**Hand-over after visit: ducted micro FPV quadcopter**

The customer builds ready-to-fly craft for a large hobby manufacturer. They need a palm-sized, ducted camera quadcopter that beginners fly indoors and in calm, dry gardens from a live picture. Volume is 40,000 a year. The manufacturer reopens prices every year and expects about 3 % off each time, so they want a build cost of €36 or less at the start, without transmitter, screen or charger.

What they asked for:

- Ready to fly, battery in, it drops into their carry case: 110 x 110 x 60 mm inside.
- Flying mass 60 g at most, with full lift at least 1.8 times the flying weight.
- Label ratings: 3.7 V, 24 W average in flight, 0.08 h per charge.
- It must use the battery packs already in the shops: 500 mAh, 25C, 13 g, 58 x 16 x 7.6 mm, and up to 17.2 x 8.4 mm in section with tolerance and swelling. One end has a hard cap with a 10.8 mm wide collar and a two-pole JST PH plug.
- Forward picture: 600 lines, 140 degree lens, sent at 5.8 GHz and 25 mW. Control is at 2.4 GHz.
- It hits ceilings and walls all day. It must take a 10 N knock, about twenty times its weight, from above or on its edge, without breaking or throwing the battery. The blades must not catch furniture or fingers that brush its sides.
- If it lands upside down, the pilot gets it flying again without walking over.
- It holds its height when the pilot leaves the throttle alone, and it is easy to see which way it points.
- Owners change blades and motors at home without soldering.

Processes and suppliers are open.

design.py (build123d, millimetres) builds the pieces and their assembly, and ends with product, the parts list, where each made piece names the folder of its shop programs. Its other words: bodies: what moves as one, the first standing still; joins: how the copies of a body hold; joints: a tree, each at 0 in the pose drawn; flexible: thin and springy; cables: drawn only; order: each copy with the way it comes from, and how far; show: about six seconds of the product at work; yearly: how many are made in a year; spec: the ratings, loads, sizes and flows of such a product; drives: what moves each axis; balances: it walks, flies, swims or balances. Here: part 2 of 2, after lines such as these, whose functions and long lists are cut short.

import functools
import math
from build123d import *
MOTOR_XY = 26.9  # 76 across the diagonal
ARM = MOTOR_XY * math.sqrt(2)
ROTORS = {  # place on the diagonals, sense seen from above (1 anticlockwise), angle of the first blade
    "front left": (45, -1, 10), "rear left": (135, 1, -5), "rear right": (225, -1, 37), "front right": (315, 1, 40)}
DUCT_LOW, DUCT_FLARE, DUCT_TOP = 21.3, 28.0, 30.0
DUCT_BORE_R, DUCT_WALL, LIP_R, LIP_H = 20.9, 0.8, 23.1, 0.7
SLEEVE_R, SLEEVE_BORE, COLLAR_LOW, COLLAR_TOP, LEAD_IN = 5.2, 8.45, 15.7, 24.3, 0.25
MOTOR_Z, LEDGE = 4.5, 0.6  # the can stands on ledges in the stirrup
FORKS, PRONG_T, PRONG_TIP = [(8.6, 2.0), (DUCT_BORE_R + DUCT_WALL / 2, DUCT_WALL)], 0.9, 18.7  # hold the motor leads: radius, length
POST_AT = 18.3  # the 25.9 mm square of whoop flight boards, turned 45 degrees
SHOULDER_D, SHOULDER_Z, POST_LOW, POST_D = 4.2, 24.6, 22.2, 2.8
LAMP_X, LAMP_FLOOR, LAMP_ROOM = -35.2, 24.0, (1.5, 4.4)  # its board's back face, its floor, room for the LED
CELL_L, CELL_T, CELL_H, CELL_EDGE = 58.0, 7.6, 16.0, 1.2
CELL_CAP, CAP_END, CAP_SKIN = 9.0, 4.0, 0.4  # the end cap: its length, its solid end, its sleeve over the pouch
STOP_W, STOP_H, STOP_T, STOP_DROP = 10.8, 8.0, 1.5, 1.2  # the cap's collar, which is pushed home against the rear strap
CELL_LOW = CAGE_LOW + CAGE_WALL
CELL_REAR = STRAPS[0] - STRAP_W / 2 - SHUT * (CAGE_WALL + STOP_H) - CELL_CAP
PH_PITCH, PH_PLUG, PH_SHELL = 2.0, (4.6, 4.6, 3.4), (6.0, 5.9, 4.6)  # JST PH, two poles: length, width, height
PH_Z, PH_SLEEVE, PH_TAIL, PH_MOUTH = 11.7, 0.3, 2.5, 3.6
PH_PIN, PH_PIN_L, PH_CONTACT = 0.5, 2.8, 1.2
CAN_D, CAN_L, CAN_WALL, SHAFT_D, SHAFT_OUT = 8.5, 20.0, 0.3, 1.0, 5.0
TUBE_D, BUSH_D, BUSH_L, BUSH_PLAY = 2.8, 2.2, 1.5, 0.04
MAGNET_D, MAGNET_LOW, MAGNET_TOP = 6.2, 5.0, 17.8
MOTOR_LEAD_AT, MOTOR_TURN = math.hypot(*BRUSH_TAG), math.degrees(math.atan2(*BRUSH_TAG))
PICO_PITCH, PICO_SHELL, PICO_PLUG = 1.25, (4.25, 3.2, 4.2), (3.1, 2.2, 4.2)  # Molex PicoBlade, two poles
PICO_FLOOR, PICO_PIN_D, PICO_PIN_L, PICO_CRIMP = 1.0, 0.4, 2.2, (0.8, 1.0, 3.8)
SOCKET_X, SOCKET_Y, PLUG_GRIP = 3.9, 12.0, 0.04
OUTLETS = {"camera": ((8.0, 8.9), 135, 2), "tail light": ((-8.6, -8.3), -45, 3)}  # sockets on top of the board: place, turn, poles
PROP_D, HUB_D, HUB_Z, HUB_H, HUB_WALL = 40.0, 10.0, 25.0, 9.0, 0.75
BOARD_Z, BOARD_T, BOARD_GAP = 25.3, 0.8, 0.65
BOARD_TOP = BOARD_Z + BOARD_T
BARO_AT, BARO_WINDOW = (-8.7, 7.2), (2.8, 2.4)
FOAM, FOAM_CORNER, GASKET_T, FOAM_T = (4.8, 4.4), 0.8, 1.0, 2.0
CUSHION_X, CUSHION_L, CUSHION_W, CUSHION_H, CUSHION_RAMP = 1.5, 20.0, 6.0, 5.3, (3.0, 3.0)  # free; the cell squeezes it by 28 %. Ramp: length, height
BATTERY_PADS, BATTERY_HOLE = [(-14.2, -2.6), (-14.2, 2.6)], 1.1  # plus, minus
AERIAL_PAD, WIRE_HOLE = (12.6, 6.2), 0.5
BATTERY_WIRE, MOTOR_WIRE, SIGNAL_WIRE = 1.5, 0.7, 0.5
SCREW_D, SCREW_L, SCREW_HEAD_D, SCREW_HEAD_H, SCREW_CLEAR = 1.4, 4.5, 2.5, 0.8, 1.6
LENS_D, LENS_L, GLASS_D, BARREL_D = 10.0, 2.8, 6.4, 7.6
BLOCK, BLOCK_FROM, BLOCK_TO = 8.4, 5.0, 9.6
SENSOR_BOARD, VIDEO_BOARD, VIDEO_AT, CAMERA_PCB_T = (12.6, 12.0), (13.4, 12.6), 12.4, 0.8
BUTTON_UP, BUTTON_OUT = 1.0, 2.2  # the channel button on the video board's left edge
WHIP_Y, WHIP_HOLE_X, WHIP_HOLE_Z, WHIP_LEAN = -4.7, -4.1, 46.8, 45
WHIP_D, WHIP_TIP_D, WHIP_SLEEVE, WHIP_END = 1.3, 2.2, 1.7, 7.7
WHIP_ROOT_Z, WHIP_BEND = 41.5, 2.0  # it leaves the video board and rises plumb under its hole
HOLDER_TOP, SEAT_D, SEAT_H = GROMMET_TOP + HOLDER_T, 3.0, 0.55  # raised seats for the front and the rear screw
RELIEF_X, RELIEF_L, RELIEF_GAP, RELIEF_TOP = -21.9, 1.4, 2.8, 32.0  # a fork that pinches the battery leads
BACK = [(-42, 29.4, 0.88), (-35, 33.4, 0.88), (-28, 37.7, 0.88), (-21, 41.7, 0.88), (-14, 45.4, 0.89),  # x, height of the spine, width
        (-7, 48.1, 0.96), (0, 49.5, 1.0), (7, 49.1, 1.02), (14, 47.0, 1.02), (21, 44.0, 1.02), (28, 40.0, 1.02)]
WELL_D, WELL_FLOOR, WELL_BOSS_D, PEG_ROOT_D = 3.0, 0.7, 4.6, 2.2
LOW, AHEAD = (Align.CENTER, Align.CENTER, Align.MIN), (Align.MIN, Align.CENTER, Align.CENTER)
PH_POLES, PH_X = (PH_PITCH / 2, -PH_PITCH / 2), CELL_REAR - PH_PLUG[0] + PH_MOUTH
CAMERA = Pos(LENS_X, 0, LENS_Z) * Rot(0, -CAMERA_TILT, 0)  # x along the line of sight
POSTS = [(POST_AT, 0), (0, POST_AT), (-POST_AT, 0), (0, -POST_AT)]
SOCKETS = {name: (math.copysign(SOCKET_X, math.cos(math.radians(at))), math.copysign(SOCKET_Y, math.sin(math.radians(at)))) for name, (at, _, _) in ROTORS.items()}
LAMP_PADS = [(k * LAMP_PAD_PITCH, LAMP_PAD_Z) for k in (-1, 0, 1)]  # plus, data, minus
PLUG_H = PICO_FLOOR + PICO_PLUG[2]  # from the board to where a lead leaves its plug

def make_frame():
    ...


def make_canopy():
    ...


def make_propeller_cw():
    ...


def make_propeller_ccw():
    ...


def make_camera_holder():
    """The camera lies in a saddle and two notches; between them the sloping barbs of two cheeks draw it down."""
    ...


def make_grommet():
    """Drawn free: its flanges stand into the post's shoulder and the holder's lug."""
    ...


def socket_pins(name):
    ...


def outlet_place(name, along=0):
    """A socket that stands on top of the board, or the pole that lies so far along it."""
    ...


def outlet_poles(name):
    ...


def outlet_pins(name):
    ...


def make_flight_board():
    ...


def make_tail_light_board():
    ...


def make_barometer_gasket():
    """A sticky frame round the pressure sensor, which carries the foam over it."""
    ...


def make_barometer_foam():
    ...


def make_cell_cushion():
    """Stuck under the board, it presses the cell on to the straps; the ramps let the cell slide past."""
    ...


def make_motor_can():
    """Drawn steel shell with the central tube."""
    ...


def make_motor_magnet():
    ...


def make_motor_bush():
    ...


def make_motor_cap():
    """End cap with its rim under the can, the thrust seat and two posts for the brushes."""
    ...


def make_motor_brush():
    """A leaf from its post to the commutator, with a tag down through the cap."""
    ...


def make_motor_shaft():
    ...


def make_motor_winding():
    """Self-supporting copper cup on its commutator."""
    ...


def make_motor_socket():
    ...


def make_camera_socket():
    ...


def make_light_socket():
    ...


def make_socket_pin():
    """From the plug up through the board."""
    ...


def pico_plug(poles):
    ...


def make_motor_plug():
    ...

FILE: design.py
def make_camera_plug():
    return pico_plug(OUTLETS["camera"][2])


def make_light_plug():
    return pico_plug(OUTLETS["tail light"][2])


def make_plug_contact():
    """Crimped to its lead below, gripping the pin above."""
    with BuildPart() as contact:
        with Locations((0, 0, -PICO_FLOOR - PICO_PLUG[2])):
            Box(*PICO_CRIMP, align=LOW)
        with Locations((0, 0, -PICO_FLOOR)):
            Hole(PICO_PIN_D / 2, PICO_PIN_L + 0.2)
    return contact.part


def make_light_pin():
    return make_socket_pin()


def make_light_contact():
    return make_plug_contact()


def make_cell():
    with BuildPart() as cell:
        with BuildSketch(Plane.YZ.offset(CAP_END)):
            RectangleRounded(CELL_T, CELL_H, CELL_EDGE, align=(Align.CENTER, Align.MIN))
        extrude(amount=CELL_L - CAP_END)
        chamfer(cell.edges().group_by(Axis.X)[-1], 0.8)
    return cell.part


def make_cell_cap():
    """The cell's hard end, which carries its plug and the collar that stops it in the cage."""
    length, width, height = PH_PLUG
    with BuildPart() as cap:
        with BuildSketch(Plane.YZ), Locations((0, CELL_H / 2)):
            RectangleRounded(CELL_T + 2 * CAP_SKIN, CELL_H + 2 * CAP_SKIN, CELL_EDGE + CAP_SKIN)
        extrude(amount=CELL_CAP)
        chamfer(cap.edges().group_by(Axis.X)[0], 0.6)
        with BuildSketch(Plane.YZ.offset(CELL_CAP)) as collar:
            with Locations((0, -STOP_DROP)):
                Rectangle(STOP_W, STOP_H + STOP_DROP, align=(Align.CENTER, Align.MIN))
            fillet(collar.vertices().group_by(Axis.Y)[0], CELL_EDGE)
        extrude(amount=-STOP_T)
        add(make_cell(), mode=Mode.SUBTRACT)
        with Locations((0, 0, PH_Z - CELL_LOW)):
            Box(length, width, height, align=(Align.MAX, Align.CENTER, Align.CENTER))
            Box(length, 1.0, height / 2 + 0.5, align=(Align.MAX, Align.CENTER, Align.MIN))  # key
            with Locations(*[(-length, y, 0) for y in PH_POLES]):
                Box(length + CAP_END, PH_CONTACT, PH_CONTACT, align=AHEAD, mode=Mode.SUBTRACT)
    return cap.part


def make_cell_contact():
    """A socket for one pin, with its tab back to the pouch."""
    with BuildPart() as contact:
        with Locations((0.4 - PH_PLUG[0], 0, 0)):
            Box(PH_PLUG[0] + CAP_END - 0.4, PH_CONTACT, PH_CONTACT, align=AHEAD)
            Box(PH_PIN_L, PH_PIN, PH_PIN, align=AHEAD, mode=Mode.SUBTRACT)
    return contact.part


def make_battery_connector():
    """A shell under a shrink sleeve; its mouth is at x = 0 and faces +x."""
    length, width, height = PH_SHELL
    with BuildPart() as connector:
        for x, w, h in ((0, width, height), (-length, width, height), (-length - PH_TAIL, PH_PITCH + BATTERY_WIRE, BATTERY_WIRE + 0.4)):
            with BuildSketch(Plane.YZ.offset(x)):
                RectangleRounded(w + 2 * PH_SLEEVE, h + 2 * PH_SLEEVE, 0.8)
        loft(ruled=True)
        Box(PH_MOUTH, PH_PLUG[1] - PLUG_GRIP, PH_PLUG[2], align=(Align.MAX, Align.CENTER, Align.CENTER), mode=Mode.SUBTRACT)
        Box(PH_MOUTH, 1.2, height / 2, align=(Align.MAX, Align.CENTER, Align.MIN), mode=Mode.SUBTRACT)  # keyway
        with Locations(*[(-length - PH_TAIL, y, 0) for y in PH_POLES]):
            Box(length + PH_TAIL, PH_PIN, PH_PIN, align=AHEAD, mode=Mode.SUBTRACT)
    return connector.part


def make_battery_pin():
    with BuildPart() as blade:
        with Locations((-PH_SHELL[0] - PH_TAIL, 0, 0)):
            Box(PH_SHELL[0] + PH_TAIL - PH_MOUTH + PH_PIN_L, PH_PIN, PH_PIN, align=AHEAD)
        chamfer(blade.edges().group_by(Axis.X)[-1], 0.15)
    return blade.part


def make_camera_lens():
    with BuildPart() as lens:
        with BuildSketch():
            Polygon((-1.2, 0), (-1.2, GLASS_D / 2), (-0.6, GLASS_D / 2), (-0.4, LENS_D / 2 - 0.8), (0, LENS_D / 2 - 0.7), (0, LENS_D / 2 - 0.15), (-0.15, LENS_D / 2),
                    (-LENS_L, LENS_D / 2), (-LENS_L, BARREL_D / 2), (-BLOCK_FROM, BARREL_D / 2), (-BLOCK_FROM, 0), align=None)
        revolve(axis=Axis.X)
        with Locations((-BLOCK_TO, 0, 0)):
            Box(BLOCK_TO - BLOCK_FROM, BLOCK, BLOCK, align=AHEAD)
    return lens.part


def make_camera_glass():
    with BuildPart() as glass:
        with BuildSketch():
            with BuildLine():
                Polyline((0.1, 0), (-1.2, 0), (-1.2, GLASS_D / 2), (-0.6, GLASS_D / 2))
                TangentArc((0.1, 0), (-0.6, GLASS_D / 2), tangent=(0, 1))
            make_face()
        revolve(axis=Axis.X)
    return glass.part


def camera_card(size, depth):
    with BuildPart() as card:
        with BuildSketch(Plane.YZ.offset(-depth)) as outline:
            Rectangle(*size)
            chamfer(outline.vertices().group_by(Axis.Y)[-1], 1.3)
        extrude(amount=-CAMERA_PCB_T)
    return card.part


def make_camera_board():
    with BuildPart() as board:
        add(camera_card(SENSOR_BOARD, BLOCK_TO))
        with Locations(*[(-VIDEO_AT, side * (SENSOR_BOARD[0] / 2 - 1), -1) for side in (1, -1)]):  # headers to the video board
            Box(VIDEO_AT - BLOCK_TO - CAMERA_PCB_T, 1.3, 5.0, align=AHEAD)
    return board.part


def make_video_board():
    with BuildPart() as board:
        add(camera_card(VIDEO_BOARD, VIDEO_AT))
        with Locations((-VIDEO_AT - CAMERA_PCB_T, 0, 0)):
            with Locations((0, -0.5, 0.5)):
                Box(1.0, 6.0, 6.0, align=(Align.MAX, Align.CENTER, Align.CENTER))  # transmitter chip
        with Locations((-VIDEO_AT - CAMERA_PCB_T / 2, VIDEO_BOARD[0] / 2, BUTTON_UP)):  # channel button, under the canopy's tongue
            Box(2.0, 1.4, 3.0, align=(Align.CENTER, Align.MIN, Align.CENTER))
            Cylinder(0.6, BUTTON_OUT, rotation=(-90, 0, 0), align=LOW)
    return board.part


def make_video_antenna():
    """It comes upright, and is bent back at the canopy's hole once the canopy is on."""
    hole, lean = Vector(WHIP_HOLE_X, WHIP_Y, WHIP_HOLE_Z), Vector(-math.sin(math.radians(WHIP_LEAN)), 0, math.cos(math.radians(WHIP_LEAN)))
    with BuildPart() as antenna:
        with BuildLine() as way:
            FilletPolyline((0, WHIP_Y, WHIP_ROOT_Z), (WHIP_HOLE_X, WHIP_Y, WHIP_ROOT_Z), hole, hole + lean * WHIP_SLEEVE, radius=WHIP_BEND)
        with BuildSketch(Plane((0, WHIP_Y, WHIP_ROOT_Z), z_dir=(-1, 0, 0))):
            Circle(WHIP_D / 2)
        sweep(path=way.line)
        with BuildSketch(Plane(Pos(hole) * Rot(0, -WHIP_LEAN, 0) * Rot(90, 0, 0))) as section:
            Polygon((0, WHIP_SLEEVE), (WHIP_D / 2, WHIP_SLEEVE), (WHIP_TIP_D / 2, WHIP_SLEEVE + 1.2), (WHIP_TIP_D / 2, WHIP_END), (0, WHIP_END), align=None)
            fillet(section.vertices().group_by(Axis.X)[-1].sort_by(Axis.Y)[-1], 0.9)
        revolve(axis=Axis(hole, lean))
        split(bisect_by=Plane(CAMERA * Pos(-VIDEO_AT - CAMERA_PCB_T, 0, 0) * Rot(0, 90, 0)), keep=Keep.BOTTOM)
    return antenna.part


def make_screw():
    with BuildPart() as screw:
        with BuildSketch(Plane.XZ) as section:
            Polygon((0, -SCREW_L), (SCREW_D / 2 - 0.2, -SCREW_L), (SCREW_D / 2, 0.2 - SCREW_L), (SCREW_D / 2, 0), (SCREW_HEAD_D / 2, 0), (SCREW_HEAD_D / 2, SCREW_HEAD_H),
                    (0, SCREW_HEAD_H), align=None)
            fillet(section.vertices().group_by(Axis.X)[-1].sort_by(Axis.Y)[-1], 0.45)
        revolve(axis=Axis.Z)
        with Locations((0, 0, SCREW_HEAD_H)):  # cross recess
            Box(1.4, 0.35, 1.2, mode=Mode.SUBTRACT)
            Box(0.35, 1.4, 1.2, mode=Mode.SUBTRACT)
    return screw.part


# ---------------------------------------------------------------- Places and cables
def rotor_place(name, z, turn=0):
    return Rot(0, 0, ROTORS[name][0]) * Pos(ARM, 0, z) * Rot(0, 0, turn)


def prop_place(name):
    return rotor_place(name, HUB_Z, ROTORS[name][2] - ROTORS[name][0])


def cable(d, finish, points):
    """A cable on the frame through (point, direction) pairs."""
    return {"d": d, "finish": finish, "through": [["frame", [round(v, 2) for v in at], [round(v, 3) for v in Vector(way).normalized()]] for at, way in points]}


def motor_leads(name):
    """A twisted pair: out of the stirrup, up the sleeve, through both forks, in which it lies flat, and into its plug."""
    place = rotor_place(name, 0)
    plug = (place.inverse() * Pos(*SOCKETS[name], BOARD_Z - PLUG_H)).position
    run, dip, bend = DUCT_LOW - 0.8, plug.Z - 2.6, 3.5 * MOTOR_WIRE
    foot, rise, leave = MOTOR_Z - 3.1 * MOTOR_WIRE, -SLEEVE_R - MOTOR_WIRE - 0.1, -DUCT_BORE_R - DUCT_WALL
    out = FilletPolyline((0, 0, MOTOR_Z), (0, 0, foot), (rise, 0, foot), (rise, 0, COLLAR_LOW), radius=3 * MOTOR_WIRE)
    along = FilletPolyline(out @ 1, (rise, 0, run), (leave, 0, run), radius=bend)
    toward = Vector(plug.X - leave + 2, plug.Y, 0).normalized()
    under = Vector(plug.X, plug.Y, dip) - toward * bend
    down = Spline(along @ 1, under, tangents=((-1, 0, 0), toward), tangent_scalars=(1.1, 1.1))
    way = Wire([*out.edges(), *along.edges(), down, *FilletPolyline(under, (plug.X, plug.Y, dip), plug, radius=bend - 0.05).edges()])
    inner, outer = [(out.length + along.length + leave + radius) / way.length for radius, _ in FORKS]
    diagonal, sense, _ = ROTORS[name]
    into_plug = (90 * sense - diagonal + 180) % 360 - 180  # the first brush's lead ends on pole 2 in a clockwise motor, on pole 1 in an anticlockwise one
    twists = [(0.14, inner, 3 * math.pi), (inner, outer, 3 * math.pi), (outer, 0.95, math.radians(into_plug))]  # from, to, angle
    steps, pair, close = 56, [], MOTOR_WIRE / 2 + 0.01
    for hand in (1, -1):
        points = []
        for k in range(steps + 1):
            t = k / steps
            ahead = way % t
            across = (Vector(0, 1, 0) - ahead * ahead.Y).normalized()
            twist = sum(angle * min(max((t - start) / (end - start), 0), 1) for start, end, angle in twists)
            apart = close + (MOTOR_LEAD_AT - close) * max(1 - t / 0.12, 0) ** 1.5 + (PICO_PITCH / 2 - close) * max((t - 0.9) / 0.1, 0)
            points.append((place * Pos(way @ t + (across * math.cos(twist) + ahead.cross(across) * math.sin(twist)) * hand * apart)).position)
        ways = [Vector(0, 0, -1), *[b - a for a, b in zip(points, points[2:])], Vector(0, 0, 1)]
        pair.append(cable(MOTOR_WIRE, "white plastic", list(zip(points, ways))))
    return pair


def battery_lead(pad, finish):
    """Up from its pad, over the rear screw, through the fork, down behind the cell and round into the connector."""
    bend, y = 3.1 * BATTERY_WIRE, math.copysign(PH_PITCH / 2, pad[1])
    top, drop, tail = BOARD_TOP + bend, CELL_REAR - 3.5, PH_X - PH_SHELL[0] - PH_TAIL
    return cable(BATTERY_WIRE, finish, [
        ((*pad, BOARD_TOP), (0, 0, 1)), ((pad[0] - bend, pad[1] * 0.45, top), (-1, -0.2 * y, 0)), ((RELIEF_X, math.copysign(BATTERY_WIRE / 2, y), top), (-1, 0, 0)),
        ((drop + bend, y * 0.8, top), (-1, 0, 0)), ((drop, y, top - bend), (0, 0, -1)),
        ((drop - bend, y, top - 2 * bend - 0.6), (-1, 0, -0.05)), ((tail - 0.3 - bend, y, PH_Z + bend), (0, 0, -1)), ((tail, y, PH_Z), (1, 0, 0))])


def light_lead(k, finish):
    """The tail light's own lead: from its plug up into the tail, and along it to its board."""
    (x, y), (across, high) = outlet_pins("tail light")[k], LAMP_PADS[k]
    return cable(SIGNAL_WIRE, finish, [
        ((x, y, BOARD_TOP + PLUG_H), (0, 0, 1)), ((x - 0.3, y + 2.2, 35.5), (-0.3, 0.9, 0.7)), ((-16.0, -0.8 - across / 2, 36.5), (-1, 0.25, -0.1)),
        ((-27.0, -across / 2, 33.8), (-1, 0, -0.4)), ((LAMP_X, -across, LAMP_FLOOR + high), (-1, 0, 0))])


def camera_lead(k, finish):
    """The camera's own lead: from its plug round the left cheek to the back of the video board."""
    x, y = outlet_pins("camera")[k]
    end = CAMERA * Pos(-VIDEO_AT - CAMERA_PCB_T, 4.2 + 1.2 * k, -3.6)
    return cable(SIGNAL_WIRE, finish, [((x, y, BOARD_TOP + PLUG_H), (0, 0, 1)), ((x - 3, y + 0.3, 35.0 - k), (-1, 0.1, 0)), ((0, 9.6 - k, 34.2), (-1, 0, -0.1)),
                                       ((-2.8 + 1.1 * k, 7.0, 33.7), (0, -1, 0)), (end.position, Plane(CAMERA).x_dir)])


if __name__ == "__main__":
    can, magnet, bush, cap, brush = make_motor_can(), make_motor_magnet(), make_motor_bush(), make_motor_cap(), make_motor_brush()
    shaft, winding, socket, plug = make_motor_shaft(), make_motor_winding(), make_motor_socket(), make_motor_plug()
    grommet, screw = make_grommet(), make_screw()
    socket_pin, plug_contact, cell_contact, battery_pin = make_socket_pin(), make_plug_contact(), make_cell_contact(), make_battery_pin()
    motors = [rotor_place(name, MOTOR_Z, MOTOR_TURN) for name in ROTORS]
    light_pin, light_contact = make_light_pin(), make_light_contact()
    poles = [Pos(*at, BOARD_Z) for name in ROTORS for at in socket_pins(name)] + outlet_poles("camera")
    assembly = Compound(children=[
        Pos() * make_frame(),  # Frame-1
        Pos() * make_canopy(),  # Canopy-1
        *[prop_place(name) * make_propeller_cw() for name in ROTORS if ROTORS[name][1] < 0],  # Propeller CW
        *[prop_place(name) * make_propeller_ccw() for name in ROTORS if ROTORS[name][1] > 0],  # Propeller CCW
        *[place * can for place in motors],  # Motor can
        *[place * magnet for place in motors],  # Motor magnet
        *[place * Pos(0, 0, z) * bush for place in motors for z in (MAGNET_LOW, CAN_L - BUSH_L)],  # Motor bush
        *[place * cap for place in motors],  # Motor cap
        *[place * Rot(0, 0, turn) * brush for place in motors for turn in (0, 180)],  # Motor brush
        *[place * shaft for place in motors],  # Motor shaft
        *[place * winding for place in motors],  # Motor winding
        Pos(0, 0, BOARD_Z) * make_flight_board(),  # Flight board-1
        *[Pos(*at, BOARD_Z) * socket for at in SOCKETS.values()],  # Motor socket
        *[Pos(*at, BOARD_Z) * plug for at in SOCKETS.values()],  # Motor plug
        outlet_place("camera") * make_camera_socket(),  # Camera socket-1
        outlet_place("camera") * make_camera_plug(),  # Camera plug-1
        outlet_place("tail light") * make_light_socket(),  # Light socket-1
        outlet_place("tail light") * make_light_plug(),  # Light plug-1
        *[place * light_pin for place in outlet_poles("tail light")],  # Light pin
        *[place * light_contact for place in outlet_poles("tail light")],  # Light contact
        *[place * socket_pin for place in poles],  # Socket pin
        *[place * plug_contact for place in poles],  # Plug contact
        *[Pos(*at, SHOULDER_Z) * grommet for at in POSTS],  # Grommet
        Pos(*BARO_AT, BOARD_TOP) * make_barometer_gasket(),  # Barometer gasket-1
        Pos(*BARO_AT, BOARD_TOP + GASKET_T) * make_barometer_foam(),  # Barometer foam-1
        Pos(CUSHION_X, CUSHION_W / 2, BOARD_Z) * Rot(90, 0, 0) * make_cell_cushion(),  # Cell cushion-1
        Plane((LAMP_X, 0, LAMP_FLOOR), x_dir=(0, -1, 0), z_dir=(-1, 0, 0)).location * make_tail_light_board(),  # Tail light board-1
        Pos() * make_camera_holder(),  # Camera holder-1
        CAMERA * make_camera_lens(),  # Camera lens-1
        CAMERA * make_camera_glass(),  # Camera glass-1
        CAMERA * make_camera_board(),  # Camera board-1
        CAMERA * make_video_board(),  # Video board-1
        Pos() * make_video_antenna(),  # Video antenna-1
        *[Pos(x, y, HOLDER_TOP + (WELL_FLOOR if y else SEAT_H)) * screw for x, y in POSTS],  # Screw
        Pos(CELL_REAR, 0, CELL_LOW) * make_cell(),  # Cell-1
        Pos(CELL_REAR, 0, CELL_LOW) * make_cell_cap(),  # Cell cap-1
        *[Pos(CELL_REAR, y, PH_Z) * cell_contact for y in PH_POLES],  # Cell contact
        Pos(PH_X, 0, PH_Z) * make_battery_connector(),  # Battery connector-1
        *[Pos(PH_X, y, PH_Z) * battery_pin for y in PH_POLES],  # Battery pin
    ])

MOTOR = "brushed coreless propeller motor 8520, 3.7 V, 3 A running, 6 A stalled, 14000 rpm per volt, two clockwise and two anticlockwise"
FPV = "FPV camera 600 TVL 140 deg with 5.8 GHz 25 mW video transmitter and whip antenna, 3.7 V 0.8 W"
CELL = "lithium polymer stick cell 3.7 V 500 mAh 25C, with a collared end cap and JST PH 2.0 plug"
HEADER = "Molex PicoBlade 53047-0210 header, 2 poles, 1.25 pitch"
PLUG = "Molex PicoBlade 51021-0200 plug, 2 poles, 1.25 pitch"
LIGHT_HEADER = "Molex PicoBlade 53047-0310 header, 3 poles, 1.25 pitch"
LIGHT_PLUG = "Molex PicoBlade 51021-0300 plug, 3 poles, 1.25 pitch"
CONNECTOR = "JST PH 2.0 connector, 2 male pins, in a shrink sleeve"
KNOCK = 10  # newtons: twenty times its weight, against a ceiling or a wall
UP, DOWN = [0, 0, 1], [0, 0, -1]
THREE, FOUR, EIGHT, CAMERA_POLES = range(1, 4), range(1, 5), range(1, 9), (9, 10)
PROPS = ["Propeller CW-1", "Propeller CCW-1", "Propeller CW-2", "Propeller CCW-2"]  # in the order of ROTORS


def motor_parts(k):
    return [f"Motor {part}-{k}" for part in ("can", "magnet", "cap", "shaft", "winding")] + [f"Motor {part}-{2 * k - j}" for part in ("bush", "brush") for j in (1, 0)]


product = {
    "name": "Ducted micro FPV quadcopter",
    "yearly": 40000,
    "pieces": {
        "Frame": {"folder": "frame", "material": "PP", "finish": "clear"},
        "Canopy": {"folder": "canopy", "material": "PP", "finish": "#cc0a14 plastic"},
        "Propeller CW": {"folder": "propeller_cw", "material": "PA6", "finish": "#e00810 plastic"},
        "Propeller CCW": {"folder": "propeller_ccw", "material": "PA6", "finish": "#e00810 plastic"},
        "Camera holder": {"folder": "camera_holder", "material": "PP", "finish": "black plastic"},
        "Grommet": {"folder": "grommet", "material": "silicone", "finish": "black rubber"},
        "Barometer gasket": {"folder": "barometer_gasket", "material": "foam", "finish": "black foam"},
        "Barometer foam": {"folder": "barometer_foam", "material": "foam", "finish": "black foam"},
        "Cell cushion": {"folder": "cell_cushion", "material": "foam", "finish": "white foam"},
        "Flight board": {"folder": "flight_board", "material": "FR4", "finish": "black"},
        "Tail light board": {"folder": "tail_light_board", "material": "FR4", "finish": "white"},
        "Motor can": {"bought": MOTOR, "material": "steel, nickel plated", "finish": "nickel", "grams": 1.65},
        "Motor magnet": {"bought": MOTOR, "material": "neodymium magnet", "finish": "nickel", "grams": 2.1},
        "Motor bush": {"bought": MOTOR, "material": "sintered bronze", "finish": "bronze", "grams": 0.03},
        "Motor cap": {"bought": MOTOR, "material": "PA6", "finish": "black plastic", "grams": 0.07},
        "Motor brush": {"bought": MOTOR, "material": "phosphor bronze", "finish": "bronze", "grams": 0.004},
        "Motor shaft": {"bought": MOTOR, "material": "stainless steel", "finish": "steel", "grams": 0.15},
        "Motor winding": {"bought": MOTOR, "material": "copper", "finish": "copper", "grams": 0.85},
        "Motor socket": {"bought": HEADER, "material": "PA6", "finish": "white plastic", "grams": 0.05},
        "Socket pin": {"bought": HEADER, "material": "brass, tin plated", "finish": "tin", "grams": 0.005},
        "Motor plug": {"bought": PLUG, "material": "PA6", "finish": "white plastic", "grams": 0.03},
        "Plug contact": {"bought": PLUG, "material": "phosphor bronze, tin plated", "finish": "tin", "grams": 0.012},
        "Camera socket": {"bought": HEADER, "material": "PA6", "finish": "white plastic", "grams": 0.05},

        "Camera plug": {"bought": PLUG, "material": "PA6", "finish": "white plastic", "grams": 0.03},
        "Light socket": {"bought": LIGHT_HEADER, "material": "PA6", "finish": "white plastic", "grams": 0.06},
        "Light pin": {"bought": LIGHT_HEADER, "material": "brass, tin plated", "finish": "tin", "grams": 0.005},
        "Light plug": {"bought": LIGHT_PLUG, "material": "PA6", "finish": "white plastic", "grams": 0.04},
        "Light contact": {"bought": LIGHT_PLUG, "material": "phosphor bronze, tin plated", "finish": "tin", "grams": 0.012},
        "Camera lens": {"bought": FPV, "material": "PC", "finish": "black plastic", "grams": 1.3},
        "Camera glass": {"bought": FPV, "material": "glass", "finish": "#27354d plastic", "grams": 0.1},
        "Camera board": {"bought": FPV, "material": "FR4", "finish": "black plastic", "grams": 0.8},
        "Video board": {"bought": FPV, "material": "FR4", "finish": "black plastic", "grams": 1.1},
        "Video antenna": {"bought": FPV, "material": "coaxial wire in shrink sleeve", "finish": "black rubber", "grams": 0.2, "flexible": True},
        "Cell": {"bought": CELL, "material": "foil pouch, lithium polymer", "finish": "silver foil", "grams": 12.5},
        "Cell cap": {"bought": CELL, "material": "PA6", "finish": "white plastic", "grams": 0.5},
        "Cell contact": {"bought": CELL, "material": "phosphor bronze, tin plated", "finish": "tin", "grams": 0.05},
        "Battery connector": {"bought": CONNECTOR, "material": "PA6", "finish": "black plastic", "grams": 0.25},
        "Battery pin": {"bought": CONNECTOR, "material": "brass, tin plated", "finish": "tin", "grams": 0.016},
        "Screw": {"bought": "thread-forming pan head screw 1.4 x 4.5 for plastics, cross recess", "material": "steel", "finish": "blackened steel", "grams": 0.08,
                  "threads": [{"male": True, "d": SCREW_D, "pitch": -0.45, "from": [0, 0, 0], "to": [0, 0, -SCREW_L]}]},
    },
    "bodies": {"frame": ["Frame-1"], **{f"{name} rotor": [f"Motor shaft-{k}", f"Motor winding-{k}", prop] for k, name, prop in zip(FOUR, ROTORS, PROPS)}},
    "joints": [{"name": name, "type": "hinge", "on": "frame", "moves": f"{name} rotor", "at": list(rotor_place(name, MOTOR_Z + CAN_L).position), "axis": UP} for name in ROTORS],
    # Hover takes 0.8 mN m and 1.3 A at 19000 rpm. The motor gives 40000 rpm at its rated torque; its propeller holds it to about 28000,
    # at 1.7 mN m and 2.8 A, where the four lift about 110 g.
    "drives": [{"joint": name, "by": [f"Motor can-{k}", f"Motor shaft-{k}"], "rated": 0.001, "peak": 0.003, "speed": 240000} for k, name in zip(FOUR, ROTORS)],
    "balances": True,
    "joins": [
        *[[f"Motor can-{k}", "Frame-1", "press"] for k in FOUR],  # on crush ribs, as are the propellers
        *[[prop, f"Motor shaft-{k}", "press"] for k, prop in zip(FOUR, PROPS)],
        *[[f"Socket pin-{k}", "Flight board-1", "solder"] for k in (*EIGHT, *CAMERA_POLES)],
        *[[f"Light pin-{k}", "Flight board-1", "solder"] for k in THREE],
        *[[f"Motor plug-{k}", f"Motor socket-{k}", "press"] for k in FOUR],  # plugged in, and pulled by hand
        *[[f"{lead} plug-1", f"{lead} socket-1", "press"] for lead in ("Camera", "Light")],  # the same
        ["Barometer gasket-1", "Flight board-1", "glue"],
        ["Barometer foam-1", "Barometer gasket-1", "glue"],
        ["Camera lens-1", "Camera holder-1", "snap"],
        ["Cell cushion-1", "Flight board-1", "glue"],
        # The cell lies on the straps, and its collar stops it forward. The cushion presses it down with 5 N, so that it pulls out at about 5 N,
        # or 3.4 N if it is 0.5 undersize; the knock puts 2.6 N on it.
        ["Cell-1", "Frame-1", "rests"],
        ["Battery connector-1", "Cell cap-1", "press"],  # plugged in, and pulled by hand
    ],
    # Rails. The cell, 3.7 V, 12.5 A, comes by the white and the black lead to J1; pulling the connector is the stop.
    # VBAT: behind fuse F1, 12 A, for the four bridges Q2 to Q17 (5 A lasting, 20 A in a pulse), each by its twisted pair from J2 to J5.
    #   A motor takes 1.3 A at hover, 2.8 A at full throttle, 4.4 A at its peak torque and 6 A stalled.
    #   Q18 holds the forward high sides on, or Q19 the reverse ones; only the opposite low sides are pulsed. Both are off for 5 ms at a reversal.
    #   Forward, pole 2 of all four sockets is plus, and the motors set the sense: clockwise ones on J2 and J4, anticlockwise ones,
    #   whose leads are crossed in the plug, on J3 and J5.
    # VAUX: behind fuse F2, 1 A. It feeds the camera (0.22 A, plugged into J6), the tail light (0.06 A, plugged into J7), four LEDs switched by Q1,
    #   and the regulator.
    # +3V0: regulator U9, 0.05 A, for controller U1, gyroscope and accelerometer U2, barometer U3, receiver U4 (aerial on TP5) and amplifier U5.
    #   U1 to U4 run down to 2.0 V, and nothing switches them off.
    # Guards. Shunt R25 and U5 give the controller the cell's current, 0.1 V an ampere, and R1 and R2 its voltage. The controller ramps the throttle
    #   to keep under 12 A, stops the motors within 0.2 s when a jam adds 2 A to what the throttle should draw, and under 3.1 V flashes the lights
    #   and fades the throttle to land. Its firmware is no part of this design.
    # As is usual on craft of this size, the battery and motor plugs run above their catalogue's lasting 2 A and 1 A, for five minutes in the propellers' wash.
    "cables": [
        *[lead for name in ROTORS for lead in motor_leads(name)],
        battery_lead(BATTERY_PADS[0], "white rubber"), battery_lead(BATTERY_PADS[1], "black rubber"),
        light_lead(0, "red plastic"), light_lead(1, "yellow plastic"), light_lead(2, "black plastic"),
        camera_lead(0, "red plastic"), camera_lead(1, "black plastic"),
        cable(SIGNAL_WIRE, "grey plastic", [((*AERIAL_PAD, BOARD_TOP), UP), ((12.4, 1.5, 32.6), (0, -1, 0)), ((10.0, -6.8, 32.6), (-1, -0.8, 0)), ((-2.0, -9.0, 33.0), (-1, 0, 0))]),
    ],
    "order": [
        {"put": ["Frame-1"]},
        # The clockwise motors go front left and rear right, the anticlockwise ones on the other diagonal.
        *[{"put": motor_parts(k), "from": UP, "travel": 30} for k in FOUR],  # with a nest under each collar; the motor's leads and plug go first
        {"group": "electronics", "steps": [
            {"put": ["Flight board-1"]},
            {"put": [f"Motor socket-{k}" for k in FOUR] + [f"Socket pin-{k}" for k in EIGHT], "from": DOWN, "travel": 6},
            {"put": ["Camera socket-1"] + [f"Socket pin-{k}" for k in CAMERA_POLES], "from": UP, "travel": 6},
            {"put": ["Light socket-1"] + [f"Light pin-{k}" for k in THREE], "from": UP, "travel": 6},
            {"put": ["Cell cushion-1"], "from": DOWN, "travel": 6},
            {"put": ["Barometer gasket-1"], "from": UP, "travel": 6},
            {"put": ["Barometer foam-1"], "from": UP, "travel": 6},
            *[{"put": [f"Grommet-{k}"], "from": [x / POST_AT, y / POST_AT, 0], "travel": 8} for k, (x, y) in zip(FOUR, POSTS)]]},
        {"put": ["@electronics"], "from": UP, "travel": 15},
        {"put": [f"Motor plug-{k}" for k in FOUR] + [f"Plug contact-{k}" for k in EIGHT], "from": DOWN, "travel": 10},
        {"put": ["Camera holder-1"], "from": UP, "travel": 10},
        {"put": ["Screw-1", "Screw-3"], "from": UP, "travel": 10},
        {"put": ["Tail light board-1"], "from": UP, "travel": 12},  # like the camera, it comes with its lead and plug
        {"put": ["Light plug-1"] + [f"Light contact-{k}" for k in THREE], "from": UP, "travel": 6},
        {"put": ["Camera lens-1", "Camera glass-1", "Camera board-1", "Video board-1", "Video antenna-1"], "from": UP, "travel": 20},
        {"put": ["Camera plug-1"] + [f"Plug contact-{k}" for k in CAMERA_POLES], "from": UP, "travel": 6},
        {"put": ["Canopy-1"], "from": UP, "travel": 35},  # over the upright whip, which the funnel leads into its hole; the whip is then bent back
        {"put": ["Screw-2", "Screw-4"], "from": UP, "travel": 12},
        {"put": PROPS, "from": UP, "travel": 12},
        {"put": ["Cell-1", "Cell cap-1", "Cell contact-1", "Cell contact-2"], "from": [-1, 0, 0], "travel": 75},  # the battery leads are held aside
        {"put": ["Battery connector-1", "Battery pin-1", "Battery pin-2"], "from": [-1, 0, 0], "travel": 10},
    ],
    "show": [
        {"light": True, "seconds": 0.5},
        {"move": {name: 360 * sense for name, (_, sense, _) in ROTORS.items()}, "seconds": 1.5},
        {"move": {name: 2520 * sense for name, (_, sense, _) in ROTORS.items()}, "seconds": 3, "steady": True},
        {"move": {name: 2160 * sense for name, (_, sense, _) in ROTORS.items()}, "seconds": 1},
    ],
    "spec": {"size": [100, 100, 53], "grams": 52, "volts": 3.7, "watts": 24, "run_hours": 0.08,  # the canopy stands 50 high, the whip 53
             "loads": [{"on": "Canopy-1", "newtons": KNOCK, "way": DOWN, "at": [0, 0, BACK[6][1]]},
                       {"on": "Frame-1", "newtons": KNOCK, "way": [-1, 0, 0], "at": [MOTOR_XY + LIP_R, MOTOR_XY, DUCT_TOP - LIP_H / 2]}]},
}
